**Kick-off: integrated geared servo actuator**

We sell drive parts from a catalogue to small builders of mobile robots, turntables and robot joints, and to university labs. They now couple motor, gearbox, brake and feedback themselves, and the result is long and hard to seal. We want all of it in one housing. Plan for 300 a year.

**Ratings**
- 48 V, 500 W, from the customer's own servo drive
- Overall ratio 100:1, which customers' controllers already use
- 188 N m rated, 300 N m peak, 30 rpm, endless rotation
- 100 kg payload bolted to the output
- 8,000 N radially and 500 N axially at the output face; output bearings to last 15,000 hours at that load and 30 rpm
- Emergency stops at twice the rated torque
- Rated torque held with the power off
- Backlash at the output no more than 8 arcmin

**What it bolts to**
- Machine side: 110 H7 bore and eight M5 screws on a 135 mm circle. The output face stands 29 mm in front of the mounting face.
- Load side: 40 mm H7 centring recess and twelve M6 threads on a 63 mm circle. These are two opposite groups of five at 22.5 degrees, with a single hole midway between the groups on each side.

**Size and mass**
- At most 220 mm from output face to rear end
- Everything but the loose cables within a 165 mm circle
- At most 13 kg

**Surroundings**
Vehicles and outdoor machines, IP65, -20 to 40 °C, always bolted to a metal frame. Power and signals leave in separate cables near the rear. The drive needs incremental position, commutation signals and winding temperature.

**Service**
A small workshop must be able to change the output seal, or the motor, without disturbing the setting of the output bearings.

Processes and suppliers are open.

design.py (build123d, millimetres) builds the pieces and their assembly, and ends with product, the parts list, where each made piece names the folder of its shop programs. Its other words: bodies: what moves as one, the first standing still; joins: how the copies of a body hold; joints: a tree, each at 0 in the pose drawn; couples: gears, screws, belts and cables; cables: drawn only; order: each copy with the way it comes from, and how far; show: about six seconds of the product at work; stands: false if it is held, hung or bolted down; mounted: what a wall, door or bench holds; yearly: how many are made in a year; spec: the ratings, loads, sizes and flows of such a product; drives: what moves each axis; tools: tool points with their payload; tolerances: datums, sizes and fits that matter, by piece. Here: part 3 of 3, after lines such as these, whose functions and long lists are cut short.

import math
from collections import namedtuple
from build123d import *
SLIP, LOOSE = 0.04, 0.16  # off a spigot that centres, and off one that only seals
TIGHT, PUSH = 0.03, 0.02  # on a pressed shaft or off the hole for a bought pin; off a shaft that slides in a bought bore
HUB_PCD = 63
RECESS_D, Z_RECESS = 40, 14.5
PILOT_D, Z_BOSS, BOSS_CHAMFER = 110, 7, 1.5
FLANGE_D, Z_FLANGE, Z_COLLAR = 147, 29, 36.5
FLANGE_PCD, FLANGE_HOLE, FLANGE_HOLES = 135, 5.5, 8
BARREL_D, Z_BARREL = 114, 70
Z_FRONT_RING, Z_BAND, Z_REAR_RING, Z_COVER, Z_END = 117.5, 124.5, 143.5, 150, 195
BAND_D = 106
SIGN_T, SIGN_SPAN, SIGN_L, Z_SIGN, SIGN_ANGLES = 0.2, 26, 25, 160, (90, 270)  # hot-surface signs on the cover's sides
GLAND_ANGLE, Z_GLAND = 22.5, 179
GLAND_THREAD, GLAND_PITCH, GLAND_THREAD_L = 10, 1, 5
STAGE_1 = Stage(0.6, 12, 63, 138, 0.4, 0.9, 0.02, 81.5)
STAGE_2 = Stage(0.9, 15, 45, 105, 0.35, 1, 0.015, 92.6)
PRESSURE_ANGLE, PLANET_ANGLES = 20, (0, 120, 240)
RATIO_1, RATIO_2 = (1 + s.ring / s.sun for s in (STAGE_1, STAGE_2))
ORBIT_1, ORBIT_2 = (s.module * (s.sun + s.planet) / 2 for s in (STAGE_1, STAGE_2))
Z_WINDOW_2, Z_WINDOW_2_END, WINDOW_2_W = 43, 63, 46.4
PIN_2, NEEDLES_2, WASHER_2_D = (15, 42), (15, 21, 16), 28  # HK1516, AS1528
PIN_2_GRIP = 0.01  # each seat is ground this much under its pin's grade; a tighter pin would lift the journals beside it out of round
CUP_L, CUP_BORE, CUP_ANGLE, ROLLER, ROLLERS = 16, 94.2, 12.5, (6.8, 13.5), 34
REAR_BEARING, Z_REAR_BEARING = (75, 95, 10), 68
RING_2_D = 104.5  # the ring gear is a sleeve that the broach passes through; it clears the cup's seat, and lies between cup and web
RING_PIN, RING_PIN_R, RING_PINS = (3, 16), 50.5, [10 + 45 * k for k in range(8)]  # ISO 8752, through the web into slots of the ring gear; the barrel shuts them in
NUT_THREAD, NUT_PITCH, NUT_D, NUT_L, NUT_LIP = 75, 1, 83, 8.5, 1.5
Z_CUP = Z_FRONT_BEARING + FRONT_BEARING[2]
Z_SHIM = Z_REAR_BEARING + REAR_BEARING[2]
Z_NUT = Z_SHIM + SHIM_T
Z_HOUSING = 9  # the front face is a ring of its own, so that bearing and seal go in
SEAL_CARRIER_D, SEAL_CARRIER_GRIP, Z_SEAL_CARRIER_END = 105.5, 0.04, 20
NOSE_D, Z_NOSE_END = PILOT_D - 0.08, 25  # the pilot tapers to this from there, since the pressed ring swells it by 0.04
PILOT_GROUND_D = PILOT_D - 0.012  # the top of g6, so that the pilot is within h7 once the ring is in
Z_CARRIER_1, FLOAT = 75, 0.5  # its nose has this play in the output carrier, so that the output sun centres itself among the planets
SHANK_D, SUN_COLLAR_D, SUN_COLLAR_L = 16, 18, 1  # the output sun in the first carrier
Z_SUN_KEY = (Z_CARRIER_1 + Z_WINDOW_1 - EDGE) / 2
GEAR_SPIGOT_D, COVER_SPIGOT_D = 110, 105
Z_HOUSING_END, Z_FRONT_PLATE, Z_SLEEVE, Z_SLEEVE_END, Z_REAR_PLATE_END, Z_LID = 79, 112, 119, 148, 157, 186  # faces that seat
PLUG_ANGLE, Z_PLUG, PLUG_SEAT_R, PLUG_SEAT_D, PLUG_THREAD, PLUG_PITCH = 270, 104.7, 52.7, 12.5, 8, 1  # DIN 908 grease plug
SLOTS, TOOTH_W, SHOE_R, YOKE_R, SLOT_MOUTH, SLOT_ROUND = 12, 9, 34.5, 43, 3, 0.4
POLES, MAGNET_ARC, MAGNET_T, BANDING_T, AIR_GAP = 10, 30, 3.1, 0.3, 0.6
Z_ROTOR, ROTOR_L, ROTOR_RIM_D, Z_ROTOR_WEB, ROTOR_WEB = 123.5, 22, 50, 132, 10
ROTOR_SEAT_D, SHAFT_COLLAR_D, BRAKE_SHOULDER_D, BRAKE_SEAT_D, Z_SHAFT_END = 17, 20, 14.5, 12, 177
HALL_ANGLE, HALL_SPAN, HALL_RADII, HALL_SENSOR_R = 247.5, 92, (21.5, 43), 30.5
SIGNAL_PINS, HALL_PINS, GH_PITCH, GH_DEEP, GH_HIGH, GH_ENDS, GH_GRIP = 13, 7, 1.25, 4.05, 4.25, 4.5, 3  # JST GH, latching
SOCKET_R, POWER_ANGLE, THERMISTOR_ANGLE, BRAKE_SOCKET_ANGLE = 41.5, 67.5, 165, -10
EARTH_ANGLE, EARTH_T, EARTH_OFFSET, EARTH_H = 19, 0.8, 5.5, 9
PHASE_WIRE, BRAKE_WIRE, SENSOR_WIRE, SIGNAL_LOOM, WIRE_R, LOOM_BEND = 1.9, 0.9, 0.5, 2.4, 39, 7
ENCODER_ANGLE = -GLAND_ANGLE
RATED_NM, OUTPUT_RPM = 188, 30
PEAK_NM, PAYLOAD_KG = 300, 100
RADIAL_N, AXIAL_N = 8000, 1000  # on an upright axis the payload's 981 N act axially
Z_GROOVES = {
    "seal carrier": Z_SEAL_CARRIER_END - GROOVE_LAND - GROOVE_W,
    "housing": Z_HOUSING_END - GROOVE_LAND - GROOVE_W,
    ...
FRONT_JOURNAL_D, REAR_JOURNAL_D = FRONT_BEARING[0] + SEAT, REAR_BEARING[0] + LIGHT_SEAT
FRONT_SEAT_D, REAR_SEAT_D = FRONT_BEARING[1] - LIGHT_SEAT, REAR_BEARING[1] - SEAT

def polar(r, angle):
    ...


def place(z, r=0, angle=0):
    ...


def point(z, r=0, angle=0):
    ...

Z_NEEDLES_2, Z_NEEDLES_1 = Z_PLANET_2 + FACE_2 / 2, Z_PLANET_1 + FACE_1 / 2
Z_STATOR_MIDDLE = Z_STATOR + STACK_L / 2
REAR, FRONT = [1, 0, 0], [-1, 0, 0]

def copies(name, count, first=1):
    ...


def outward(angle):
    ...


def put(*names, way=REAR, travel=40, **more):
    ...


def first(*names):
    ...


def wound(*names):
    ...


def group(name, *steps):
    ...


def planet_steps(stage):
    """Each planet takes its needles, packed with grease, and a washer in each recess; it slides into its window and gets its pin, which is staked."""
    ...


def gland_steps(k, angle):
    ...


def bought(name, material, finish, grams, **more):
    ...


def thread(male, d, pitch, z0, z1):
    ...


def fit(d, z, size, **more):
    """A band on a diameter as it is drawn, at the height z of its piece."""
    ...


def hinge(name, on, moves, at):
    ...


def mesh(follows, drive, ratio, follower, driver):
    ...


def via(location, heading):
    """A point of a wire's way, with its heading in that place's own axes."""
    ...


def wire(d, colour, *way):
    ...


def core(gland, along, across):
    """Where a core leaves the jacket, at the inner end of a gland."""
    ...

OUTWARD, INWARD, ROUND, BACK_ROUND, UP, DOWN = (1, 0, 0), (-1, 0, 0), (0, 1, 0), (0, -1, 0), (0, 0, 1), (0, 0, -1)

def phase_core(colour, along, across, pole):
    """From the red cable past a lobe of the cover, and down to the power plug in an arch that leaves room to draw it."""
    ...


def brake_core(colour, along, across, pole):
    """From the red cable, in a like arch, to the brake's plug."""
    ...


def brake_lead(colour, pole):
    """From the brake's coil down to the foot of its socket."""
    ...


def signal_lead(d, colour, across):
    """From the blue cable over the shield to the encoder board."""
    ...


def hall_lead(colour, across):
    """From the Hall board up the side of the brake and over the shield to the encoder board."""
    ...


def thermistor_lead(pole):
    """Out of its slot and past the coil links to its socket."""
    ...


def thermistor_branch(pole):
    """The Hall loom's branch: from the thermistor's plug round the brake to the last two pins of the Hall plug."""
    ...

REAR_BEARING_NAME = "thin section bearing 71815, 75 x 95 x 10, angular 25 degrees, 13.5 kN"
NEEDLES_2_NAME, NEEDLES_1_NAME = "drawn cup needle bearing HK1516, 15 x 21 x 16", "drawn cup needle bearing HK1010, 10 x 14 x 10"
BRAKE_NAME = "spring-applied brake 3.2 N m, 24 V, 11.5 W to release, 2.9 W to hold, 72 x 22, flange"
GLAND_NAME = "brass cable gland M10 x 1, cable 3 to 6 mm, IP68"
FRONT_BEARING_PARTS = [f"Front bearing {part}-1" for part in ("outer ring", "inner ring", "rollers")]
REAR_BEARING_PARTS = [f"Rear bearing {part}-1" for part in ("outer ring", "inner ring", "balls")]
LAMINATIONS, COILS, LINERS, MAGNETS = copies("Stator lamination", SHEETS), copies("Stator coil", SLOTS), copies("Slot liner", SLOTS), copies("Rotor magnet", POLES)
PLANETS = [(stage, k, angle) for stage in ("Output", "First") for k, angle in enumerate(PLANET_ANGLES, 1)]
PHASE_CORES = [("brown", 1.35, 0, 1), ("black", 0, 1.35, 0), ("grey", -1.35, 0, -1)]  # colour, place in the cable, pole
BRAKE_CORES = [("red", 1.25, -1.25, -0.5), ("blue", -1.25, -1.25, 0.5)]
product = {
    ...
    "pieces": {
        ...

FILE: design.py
        "Rear bearing balls": bought(REAR_BEARING_NAME, "steel balls in a brass cage", "brass", 18),
        "Motor bearing outer ring": {"bought": "BEARING 6002"},
        "Motor bearing inner ring": {"bought": "BEARING 6002"},
        "Output needle cup": bought(NEEDLES_2_NAME, "case-hardened sheet steel", "bright steel", 8.25),
        "Output needles": bought(NEEDLES_2_NAME, "bearing steel 100Cr6 needles in a steel cage", "bright steel", 6.75),
        "First needle cup": bought(NEEDLES_1_NAME, "case-hardened sheet steel", "bright steel", 2.3),
        "First needles": bought(NEEDLES_1_NAME, "bearing steel 100Cr6 needles in a steel cage", "bright steel", 1.8),
        "First planet pin": bought("hardened and ground pin 10 h6 x 22, 100Cr6", "hardened steel, 60 HRC", "ground steel", 13.4),
        "Guide pin": {"bought": "ISO2338 4x40"},
        "Dowel": bought("slotted spring pin ISO 8752 3 x 10, heavy duty, 6.32 kN", "spring steel", "oiled spring steel", 0.326, flexible=True),
        "Ring gear pin": bought("slotted spring pin ISO 8752 3 x 16, heavy duty, 6.32 kN", "spring steel", "oiled spring steel", 0.528, flexible=True),
        "Output planet washer": bought("thrust washer AS1528, 15 x 28 x 1", "hardened steel, 60 HRC", "bright steel", 3.4),
        "First planet washer": bought("thrust washer AS1024, 10 x 24 x 1", "hardened steel, 60 HRC", "bright steel", 2.9),
        "Sun key": bought("parallel key DIN6885 A 5 x 5 x 10, steel C45", "steel C45", "bright steel", 1.75),
        "Shaft key": bought("parallel key DIN6885 A 4 x 4 x 8, steel C45", "steel C45", "bright steel", 0.9),
        "Output seal": bought("rotary shaft seal 75 x 90 x 8, type AS, fkm", "rubber FKM", "brown rubber", 32),
        "Motor seal": bought("rotary shaft seal 14 x 26 x 7, type A, fkm", "rubber FKM", "brown rubber", 5.5),
        "Front O-ring": {"bought": "ORING 102x1.5", "material": "rubber FKM"},
        "Boss O-ring": {"bought": "ORING 82x1.5", "material": "rubber FKM"},
        "Gland O-ring": {"bought": "ORING 10x1", "material": "rubber FKM"},
        "Gear O-ring": {"bought": "ORING 107x1.5", "material": "rubber FKM"},
        "Sleeve O-ring": {"bought": "ORING 103x1.5", "material": "rubber FKM"},
        "Cover O-ring": {"bought": "ORING 102x1.5", "material": "rubber FKM"},
        "Grease plug": bought("screw plug DIN908 M8x1, steel, hexagon socket 4", "mild steel S235", "zinc steel", 5.1, threads=thread(True, PLUG_THREAD, PLUG_PITCH, -1.5, -8)),
        "Plug sealing ring": bought("flat sealing ring DIN 7603 8 x 11.5 x 1, copper, for M8", "copper, annealed", "copper", 0.5),
        "Cover sealing ring": bought("flat sealing ring DIN 7603 4 x 8 x 1, aluminium, for M4", "aluminium, soft", "aluminium", 0.1),
        "Circlip": bought("bore circlip DIN 472 32 x 1.2, groove 33.7 x 1.3", "spring steel", "blackened spring steel", 2.3),
        "Shaft circlip": bought("shaft circlip DIN 471 12 x 1, groove 11.5 x 1.1", "spring steel", "blackened spring steel", 0.496),
        "Wave spring": bought("wave spring washer for bearing 6002, 31.6 x 26.4 x 0.4, 50 N", "spring steel", "bright steel", 0.7, flexible=True),
        "Barrel screw, thread lock": {"bought": "ISO4762 M4x35"},
        "Tie screw, thread lock": {"bought": "ISO4762 M4x40"},
        "Cover screw, thread lock": {"bought": "ISO4762 M4x40", "material": "stainless steel 304", "finish": "stainless steel"},
        "Motor screw, thread lock": {"bought": "ISO4762 M4x50"},
        "Brake screw, thread lock": {"bought": "ISO4762 M4x30"},
        "Board screw, thread lock": {"bought": "ISO7380 M3x6"},
        "Lug screw, thread lock": {"bought": "ISO7380 M3x6"},
        "Standoff": {"bought": "STANDOFF M3x6"},
        "Rotor magnet": bought("arc magnet NdFeB N42SH, R29 x 3.1 x 22, 30 degrees", "neodymium", "nickel", 8.2),
        "Rotor banding": bought("glass-fibre banding tape, 0.3 thick", "glass fibre and epoxy", "#d8cf9a plastic", 2.5),
        "Slot liner": bought("aramid insulating paper, 0.25 thick", "aramid paper", "#eee6cc plastic", 0.25, flexible=True),
        "Stator coil": bought("enamelled copper wire 1.25 mm, class 180, 16 turns", "copper", "copper", 13),
        "Coil links": bought("enamelled copper wire 1.25 mm in glass sleeving, laced", "copper", "#c9a25a plastic", 8),
        "Thermistor": bought("NTC thermistor 10 k, 3 x 12, 180 C", "ceramic", "black plastic", 0.3),
        "Encoder magnet": bought("disc magnet NdFeB 6 x 2.5, magnetised across", "neodymium", "nickel", 0.5),
        "Brake body": bought(BRAKE_NAME, "mild steel S235", "zinc steel", 380),
        "Brake armature": bought(BRAKE_NAME, "mild steel S235", "nitrided grey steel", 82),
        "Brake disc": bought(BRAKE_NAME, "steel disc with linings", "black linings", 28),
        "Brake hub": bought("square brake hub 19 x 10, bore 12, keyway 4", "steel C45", "blackened steel", 17),
        "Signal socket": bought("JST GH socket SM13B-GHS-TB, 13 pins, 105 C", "PA6-GF30 V0", "#e8e2d0 plastic", 0.5),
        "Signal plug": bought("JST GH plug GHR-13V-S, 13 pins, latching, 105 C", "PBT-GF30 V0", "white plastic", 0.3),
        "Hall socket": bought("JST GH socket SM07B-GHS-TB, 7 pins, 105 C", "PA6-GF30 V0", "#e8e2d0 plastic", 0.3),
        "Hall board socket": bought("JST GH socket BM07B-GHS-TBT, 7 pins, 105 C", "PA6-GF30 V0", "#e8e2d0 plastic", 0.3),
        "Hall plug": bought("JST GH plug GHR-07V-S, 7 pins, latching, 105 C", "PBT-GF30 V0", "white plastic", 0.2),
        "Power socket": bought("keyed power socket, 3 x 30 A, 60 V, 150 C", "PPS-GF40", "black plastic", 3),
        "Power plug": bought("keyed power plug, 3 x 30 A, 60 V, 150 C", "PPS-GF40", "black plastic", 3),
        "Thermistor socket": bought("keyed socket, 2 x 2 A, 150 C", "PPS-GF40", "black plastic", 0.5),
        "Thermistor plug": bought("keyed plug, 2 x 2 A, 150 C", "PPS-GF40", "black plastic", 0.4),
        "Brake socket": bought("keyed socket with screw lug, 2 x 2 A, 150 C", "PPS-GF40", "black plastic", 0.7),
        "Brake plug": bought("keyed plug, 2 x 2 A, 150 C", "PPS-GF40", "black plastic", 0.4),
        "Earth lug": bought("crimp ring terminal M3, right-angled, 0.5-1.5 mm2", "copper, tinned", "tin", 0.7),
        "Gland body": bought(GLAND_NAME, "brass", "#aeb0b4 nickel plate", 6, threads=thread(True, GLAND_THREAD, GLAND_PITCH, 0, -GLAND_THREAD_L)),
        "Gland seal": bought(GLAND_NAME, "rubber FKM", "black rubber", 0.2, flexible=True),
        "Gland nut": bought(GLAND_NAME, "brass", "#aeb0b4 nickel plate", 3.5),
        "Power cable": bought("power cable 5.3 mm, FEP, 4 x 1.5 mm2 and brake pair, 28 A", "copper in FEP", "#b3242c plastic", 1.5),
        "Signal cable": bought("signal cable 5 mm, FEP, shielded, 7 pairs of 0.05 mm2", "copper in FEP", "#2f4fa8 plastic", 0.7),
        "Hot-surface sign": bought("hot-surface warning sign ISO 7010 W017, self-adhesive, 25 x 25 x 0.2, 120 C", "polyester film", "yellow plastic", 0.17, flexible=True),
    },
    "bodies": {
        "frame": ["Front housing-1"],
        "output": [
            "Output carrier-1", "Preload shim-1", "Preload nut-1", *copies("Output planet pin", 3), *copies("Output planet washer", 6),
            *copies("Output needles", 3), *FRONT_BEARING_PARTS[1:], *REAR_BEARING_PARTS[1:],
        ],
        "first carrier": [
            "First carrier-1", "Output sun-1", "Sun key-1", *copies("Carrier washer", 2), *copies("First planet pin", 3),
            *copies("First planet washer", 6), *copies("First needles", 3),
        ],
        **{f"{stage.lower()} planet {k}": [f"{stage} planet-{k}", f"{stage} needle cup-{k}"] for stage, k, _ in PLANETS},
        "rotor": [
            "Rotor shaft-1", "Rotor hub-1", *MAGNETS, "Rotor banding-1", *copies("Shaft key", 2), *copies("Motor bearing inner ring", 2),
            "Brake hub-1", "Shaft circlip-1", "Brake disc-1", "Magnet holder-1", "Encoder magnet-1",
        ],
    },
    "joins": [
        ["Output ring gear-1", "Front housing-1", "press"],  # with anaerobic retaining compound, against fretting
        *[[pin, "Front housing-1", "press"] for pin in copies("Ring gear pin", len(RING_PINS))],
        ["Seal carrier-1", "Front housing-1", "press"],
        ["Output seal-1", "Seal carrier-1", "press"],
        *[[f"{end} bearing outer ring-1", "Front housing-1", "press"] for end in ("Front", "Rear")],
        *[[f"{end} bearing inner ring-1", "Output carrier-1", "press"] for end in ("Front", "Rear")],
        *[[f"{stage} planet pin-{k}", f"{stage} carrier-1", "press"] for stage, k, _ in PLANETS],
        *[[f"{stage} carrier-1", f"{stage} planet pin-{k}", "stake"] for stage, k, _ in PLANETS],
        *[[f"{stage} needle cup-{k}", f"{stage} planet-{k}", "press"] for stage, k, _ in PLANETS],
        ["Output sun-1", "First carrier-1", "press"],
        ["Dowel-1", "Front housing-1", "press"],
        ["Dowel-2", "Barrel-1", "press"],
        ["Dowel-3", "Rear motor plate-1", "press"],
        *[[pin, "Front motor plate-1", "press"] for pin in copies("Guide pin", 2)],
        ["Motor seal-1", "Front motor plate-1", "press"],
        ["Circlip-1", "Front motor plate-1", "snap"],
        *[[ring, "Rotor shaft-1", "press"] for ring in copies("Motor bearing inner ring", 2)],
        ["Rotor hub-1", "Rotor shaft-1", "press"],
        ["Shaft circlip-1", "Rotor shaft-1", "snap"],
        *[[magnet, "Rotor hub-1", "glue"] for magnet in MAGNETS],
        *[["Rotor banding-1", magnet, "glue"] for magnet in MAGNETS],
        ["Magnet holder-1", "Rotor shaft-1", "press"],
        ["Encoder magnet-1", "Magnet holder-1", "glue"],
        *[[a, b, "glue"] for a, b in zip(LAMINATIONS, LAMINATIONS[1:])],  # bonding varnish
        [LAMINATIONS[0], "Stator sleeve-1", "glue"],  # along the whole stack, cured hot
        *[[liner, LAMINATIONS[0], "glue"] for liner in LINERS],  # impregnating resin, along the whole tooth
        *[[coil, liner, "glue"] for coil, liner in zip(COILS, LINERS)],
        ["Coil links-1", COILS[0], "solder"],  # the links join all twelve coils into three phases in star
        ["Thermistor-1", COILS[THERMISTOR_ANGLE * SLOTS // 360], "glue"],
        ["Power socket-1", "Coil links-1", "solder"],  # to the three phase ends; both sockets are bedded in the winding's resin
        ["Thermistor socket-1", "Coil links-1", "glue"],
        *[[standoff, "Encoder shield-1", "press"] for standoff in copies("Standoff", 3)],
        ["Hall board socket-1", "Hall board-1", "solder"],
        ["Hall socket-1", "Encoder board-1", "solder"],
        ["Signal socket-1", "Encoder board-1", "solder"],
        # Plugs are pushed in by hand and held by their contacts and latches
        ["Hall plug-1", "Hall board socket-1", "press"],
        ["Hall plug-2", "Hall socket-1", "press"],
        *[[f"{name} plug-1", f"{name} socket-1", "press"] for name in ("Signal", "Power", "Brake", "Thermistor")],
        ["Power cable-1", "Gland seal-1", "clamp"],
        ["Signal cable-1", "Gland seal-2", "clamp"],
        *[[sign, "Rear cover-1", "glue"] for sign in copies("Hot-surface sign", len(SIGN_ANGLES))],
    ],
    "joints": [
        hinge("output", "frame", "output", point(Z_WINDOW_2)),
        hinge("first carrier", "output", "first carrier", point(Z_NEEDLES_2)),
        hinge("rotor", "frame", "rotor", point(Z_STATOR_MIDDLE)),
        *[hinge(f"output planet {k}", "output", f"output planet {k}", point(Z_NEEDLES_2, ORBIT_2, a)) for k, a in enumerate(PLANET_ANGLES, 1)],
        *[hinge(f"first planet {k}", "first carrier", f"first planet {k}", point(Z_NEEDLES_1, ORBIT_1, a)) for k, a in enumerate(PLANET_ANGLES, 1)],
    ],
    "couples": [
        *[mesh(f"output planet {k}", "output", -STAGE_2.ring / STAGE_2.planet, f"Output planet-{k}", "Output ring gear-1") for k in (1, 2, 3)],
        mesh("first carrier", "output", RATIO_2 - 1, "Output sun-1", "Output planet-1"),
        *[mesh(f"first planet {k}", "output", -STAGE_1.ring / STAGE_1.planet * RATIO_2, f"First planet-{k}", "Barrel-1") for k in (1, 2, 3)],
        mesh("rotor", "output", RATIO_1 * RATIO_2, "Rotor shaft-1", "First planet-1"),
    ],
    "drives": [{"joint": "output", "by": [COILS[0], "Rotor hub-1"], "rated": RATED_NM, "peak": PEAK_NM, "speed": OUTPUT_RPM * 6, "brake": True}],
    "tools": [{"on": "Output carrier-1", "at": point(0), "payload_kg": PAYLOAD_KG}],
    # Rails, all from the servo drive outside, which has the fuses, and whose stop circuit takes the torque off and drops the brake:
    #   48 V phases U, V, W, 13 A and 21 A at peak: red cable, power plug and socket, winding; earth on its own screw
    #   24 V, 0.48 A for 0.2 s and then 12 V, 0.24 A: red cable, brake plug and socket, brake coil
    #   5 V, 0.15 A: blue cable, signal plug, encoder board, Hall plugs, Hall board; A, B, Z and the Halls go back the same way
    #   Thermistor: its socket and plug, a branch of the Hall loom, encoder board, blue cable
    "cables": [
        *[phase_core(*entry) for entry in PHASE_CORES],
        *[brake_core(*entry) for entry in BRAKE_CORES],
        *[brake_lead(colour, pole) for colour, *_, pole in BRAKE_CORES],
        wire(PHASE_WIRE, "green", via(core(0, 0, -1.35), DOWN), via(place(Z_REAR_PLATE_END + EARTH_H, SOCKET_R, EARTH_ANGLE) * Pos(0, -EARTH_OFFSET, 0), DOWN)),
        *[signal_lead(d, colour, across) for d, colour, across in ((SENSOR_WIRE, "red", -1.7), (SIGNAL_LOOM, "grey", 0), (SENSOR_WIRE, "black", 1.7))],
        *[hall_lead(colour, (HALL_PINS // 2 - pin) * GH_PITCH) for pin, colour in enumerate(("black", "yellow", "red", "green", "blue"))],
        *[lead(pole) for lead in (thermistor_lead, thermistor_branch) for pole in (0.5, -0.5)],
    ],
    # Each stage is packed as it is built, to a third of its free room, with semi-fluid synthetic grease, NLGI 00; the grease is left out
    "order": [
        first("Front housing-1"),
        put("Output ring gear-1", way=FRONT, travel=70),  # two rods through the pins' holes clock its slots
        put(*copies("Ring gear pin", len(RING_PINS))),  # slits in the line of the load, driven to the slots' floors
        group(
            "output stage",
            first("Output carrier-1"),
            put(*FRONT_BEARING_PARTS, travel=80),  # warm, so that it passes the rear journal; 7 g of grease between the rollers
            *planet_steps("Output"),
        ),
        put("@output stage", way=FRONT, travel=100),  # 25 g of grease in the windows and on the ring's teeth; the housing is warm for the cup
        put(*REAR_BEARING_PARTS),  # with 2 g of grease
        put("Preload shim-1"),
        put("Preload nut-1", travel=10, lead=NUT_PITCH, at=point(Z_NUT)),  # 80 N m; once the bearings' drag is right it is staked, with the hub's face on the anvil
        group("front face", first("Seal carrier-1"), put("Output seal-1"), put("Front O-ring-1")),
        put("@front face", way=FRONT),  # greased between its lips, and led over a fitting cone that stands in the hub's recess
        put("Dowel-1"),
        put("Gear O-ring-1"),
        put("Barrel-1"),
        put(*copies("Barrel screw, thread lock", 8), travel=60),
        put("Dowel-2"),
        group("keyed sun", first("Output sun-1"), put("Sun key-1", way=outward(0))),
        group("first stage", first("First carrier-1"), put("@keyed sun", way=FRONT), *planet_steps("First"), put("Carrier washer-1", way=FRONT, travel=60)),
        put("@first stage", travel=100),  # 20 g of grease in the windows and on the ring's teeth
        put("Carrier washer-2"),
        put("Plug sealing ring-1", way=outward(PLUG_ANGLE)),
        put("Grease plug-1", way=outward(PLUG_ANGLE)),  # only for topping up
        group(
            "rotor",
            first("Rotor shaft-1"),
            put("Shaft key-1", way=outward(0)),
            put("Rotor hub-1", travel=70),
            *[put(magnet, way=outward(360 * k / POLES)) for k, magnet in enumerate(MAGNETS)],
            wound("Rotor banding-1"),
            put("Motor bearing outer ring-2", "Motor bearing inner ring-2"),
            put("Magnet holder-1"),
            put("Encoder magnet-1"),
        ),
        group(
            "wound stack",
            first(LAMINATIONS[0]),
            *[put(sheet, travel=10) for sheet in LAMINATIONS[1:]],
            wound(*LINERS),  # folded into the slots and round the teeth
            wound(*COILS),
            put("Thermistor-1"),
            wound("Coil links-1"),
            put("Power socket-1", "Thermistor socket-1"),
        ),
        group("stator", first("Stator sleeve-1"), put("@wound stack"), put("Sleeve O-ring-1", way=FRONT), put("Sleeve O-ring-2")),
        group("hall sensors", first("Hall board-1"), put("Hall board socket-1")),
        group(
            "rear plate",
            first("Rear motor plate-1"),
            put("Dowel-3"),
            put("Wave spring-1", way=FRONT),
            put("@hall sensors", way=FRONT),
            put(*copies("Board screw, thread lock", 2), way=FRONT),
            put("Hall plug-1"),
            put("Cover O-ring-1"),
        ),
        group("shield", first("Encoder shield-1"), put(*copies("Standoff", 3), way=FRONT)),
        group("encoder", first("Encoder board-1"), put("Signal socket-1", "Hall socket-1")),
        # The motor is built, aligned and run on the bench, and comes off the gear whole
        group(
            "motor",
            first("Front motor plate-1"),
            put(*copies("Guide pin", 2)),
            put("Motor bearing outer ring-1", "Motor bearing inner ring-1"),
            put("Circlip-1"),
            put("@rotor", travel=60),  # a sleeve through the empty seal seat backs the bearing's inner ring
            put("Motor seal-1", way=FRONT),
            put("@stator", travel=80),  # the guide pins take it 7 before the magnets do
            put("@rear plate", travel=60),
            put(*copies("Tie screw, thread lock", 2), travel=60),
            put("Shaft key-2", way=outward(0), travel=10),
            put("Brake hub-1"),
            put("Shaft circlip-1"),
            put("Brake body-1", "Brake armature-1", "Brake disc-1"),
            put("Brake socket-1"),
            put("Lug screw, thread lock-2"),
            put("@shield"),
            put(*copies("Brake screw, thread lock", 3)),
            put("@encoder"),
            put(*copies("Board screw, thread lock", 3, 3)),
            put("Thermistor plug-1"),
            put("Hall plug-2", way=outward(HALL_ANGLE), travel=10),
            put("Gear O-ring-2", "Boss O-ring-1", way=FRONT),
        ),
        put("@motor", travel=60),
        put(*copies("Motor screw, thread lock", 4), travel=70),
        # The cables are clamped in their glands on the bench, and get their plugs and the lug there
        group(
            "cover",
            first("Rear cover-1"),
            *[put(f"Hot-surface sign-{k}", way=outward(angle)) for k, angle in enumerate(SIGN_ANGLES, 1)],
            *gland_steps(1, GLAND_ANGLE),
            *gland_steps(2, -GLAND_ANGLE),
            put("Power cable-1", way=outward(GLAND_ANGLE)),
            put("Signal cable-1", way=outward(-GLAND_ANGLE)),
        ),
        put("@cover", travel=60),
        put("Earth lug-1"),
        put("Lug screw, thread lock-1"),
        put("Power plug-1", "Brake plug-1"),
        put("Signal plug-1", way=outward(ENCODER_ANGLE), travel=10),
        group("lid", first("Lid-1"), put("Cover O-ring-2", way=FRONT)),
        put("@lid"),
        put(*copies("Cover sealing ring", 4)),
        put(*copies("Cover screw, thread lock", 4), travel=60),
    ],
    "show": [
        {"move": {"output": 360}, "seconds": 2.5},
        {"move": {"output": 270}, "seconds": 1},
        {"move": {"output": -90}, "seconds": 2.5},
        {"move": {"output": 0}, "seconds": 1},
    ],
    "tolerances": {
        "Front housing": {
            "datums": [[PILOT_D / 2 + 5, 0, Z_FLANGE - Z_HOUSING], [PILOT_GROUND_D / 2, 0, Z_NOSE_END + 2 - Z_HOUSING]],
            "features": [
                fit(PILOT_GROUND_D, Z_NOSE_END + 2 - Z_HOUSING, "h6", ra=0.8), fit(GEAR_SPIGOT_D - SLIP, Z_BARREL + 2 - Z_HOUSING, "h7"),
                fit(SEAL_CARRIER_D, Z_GROOVES["seal carrier"] - 2 - Z_HOUSING, "JS6"),
                fit(FRONT_SEAT_D, Z_CUP - CUP_L / 2 - Z_HOUSING, "JS6"), fit(REAR_SEAT_D, Z_SHIM - 2 - Z_HOUSING, "JS6"),
                fit(RING_2_D, Z_NEEDLES_2 - Z_HOUSING, "JS6"),
            ],
        },
        "Output ring gear": {"features": [fit(RING_2_D + TIGHT, Z_NEEDLES_2 - Z_CUP, "js6")]},
        "Seal carrier": {"features": [fit(SEAL_CARRIER_D + SEAL_CARRIER_GRIP, Z_GROOVES["seal carrier"] - 2 - Z_BOSS, "js6")]},
        "Output carrier": {
            "features": [
                fit(RECESS_D, Z_RECESS / 2, "H7", ra=0.8), fit(FRONT_JOURNAL_D, Z_CUP - CUP_L / 2, "js5"), fit(REAR_JOURNAL_D, Z_REAR_BEARING + 2, "js5"),
                *[{"at": [*polar(ORBIT_2, a), z], "d": PIN_2[0] - PIN_2_GRIP, "size": "JS5"} for a in PLANET_ANGLES for z in (Z_CUP, Z_REAR_BEARING)],
            ],
        },
        "Output planet pin": {"features": [fit(PIN_2[0], PIN_2[1] / 2, "js5")]},
        "Barrel": {"features": [fit(GEAR_SPIGOT_D, z - Z_BARREL, "H7") for z in (Z_HOUSING_END - 2, Z_FRONT_PLATE + 2)]},
        "First carrier": {"features": [fit(SHANK_D, Z_SUN_KEY - Z_CARRIER_1, "JS7")]},
        "Stator sleeve": {"features": [fit(BAND_D - SLIP, Z_STATOR_MIDDLE - Z_SLEEVE, "h7")]},
        "Rear motor plate": {"features": [fit(BAND_D, Z_SLEEVE_END - 1 - Z_REAR_RING, "H8")]},
        "Rotor hub": {"features": [fit(ROTOR_SEAT_D, Z_ROTOR_WEB + ROTOR_WEB / 2 - Z_ROTOR, "JS7")]},
    },
    "spec": {
        "size": [Z_END, FLANGE_D, FLANGE_D],
        "grams": 11000,
        "volts": 48,
        "watts": 500,
        "ip": 65,
        "use": "vehicle, outdoor",
        "celsius": [-20, 40],
        "rpm": OUTPUT_RPM * RATIO_1 * RATIO_2,
        "mates": [["Output carrier-1", f"PCD {HUB_PCD}"], ["Front housing-1", f"PCD {FLANGE_PCD}"]],
        "loads": [
            {"joint": "output", "newton_metres": RATED_NM},
            {"on": "Output carrier-1", "newtons": RADIAL_N, "way": [0, 0, -1], "at": point(0)},
            {"on": "Output carrier-1", "newtons": AXIAL_N, "way": REAR, "at": point(0)},
        ],
    },
    "stands": False,
    "mounted": ["Front housing-1"],
}
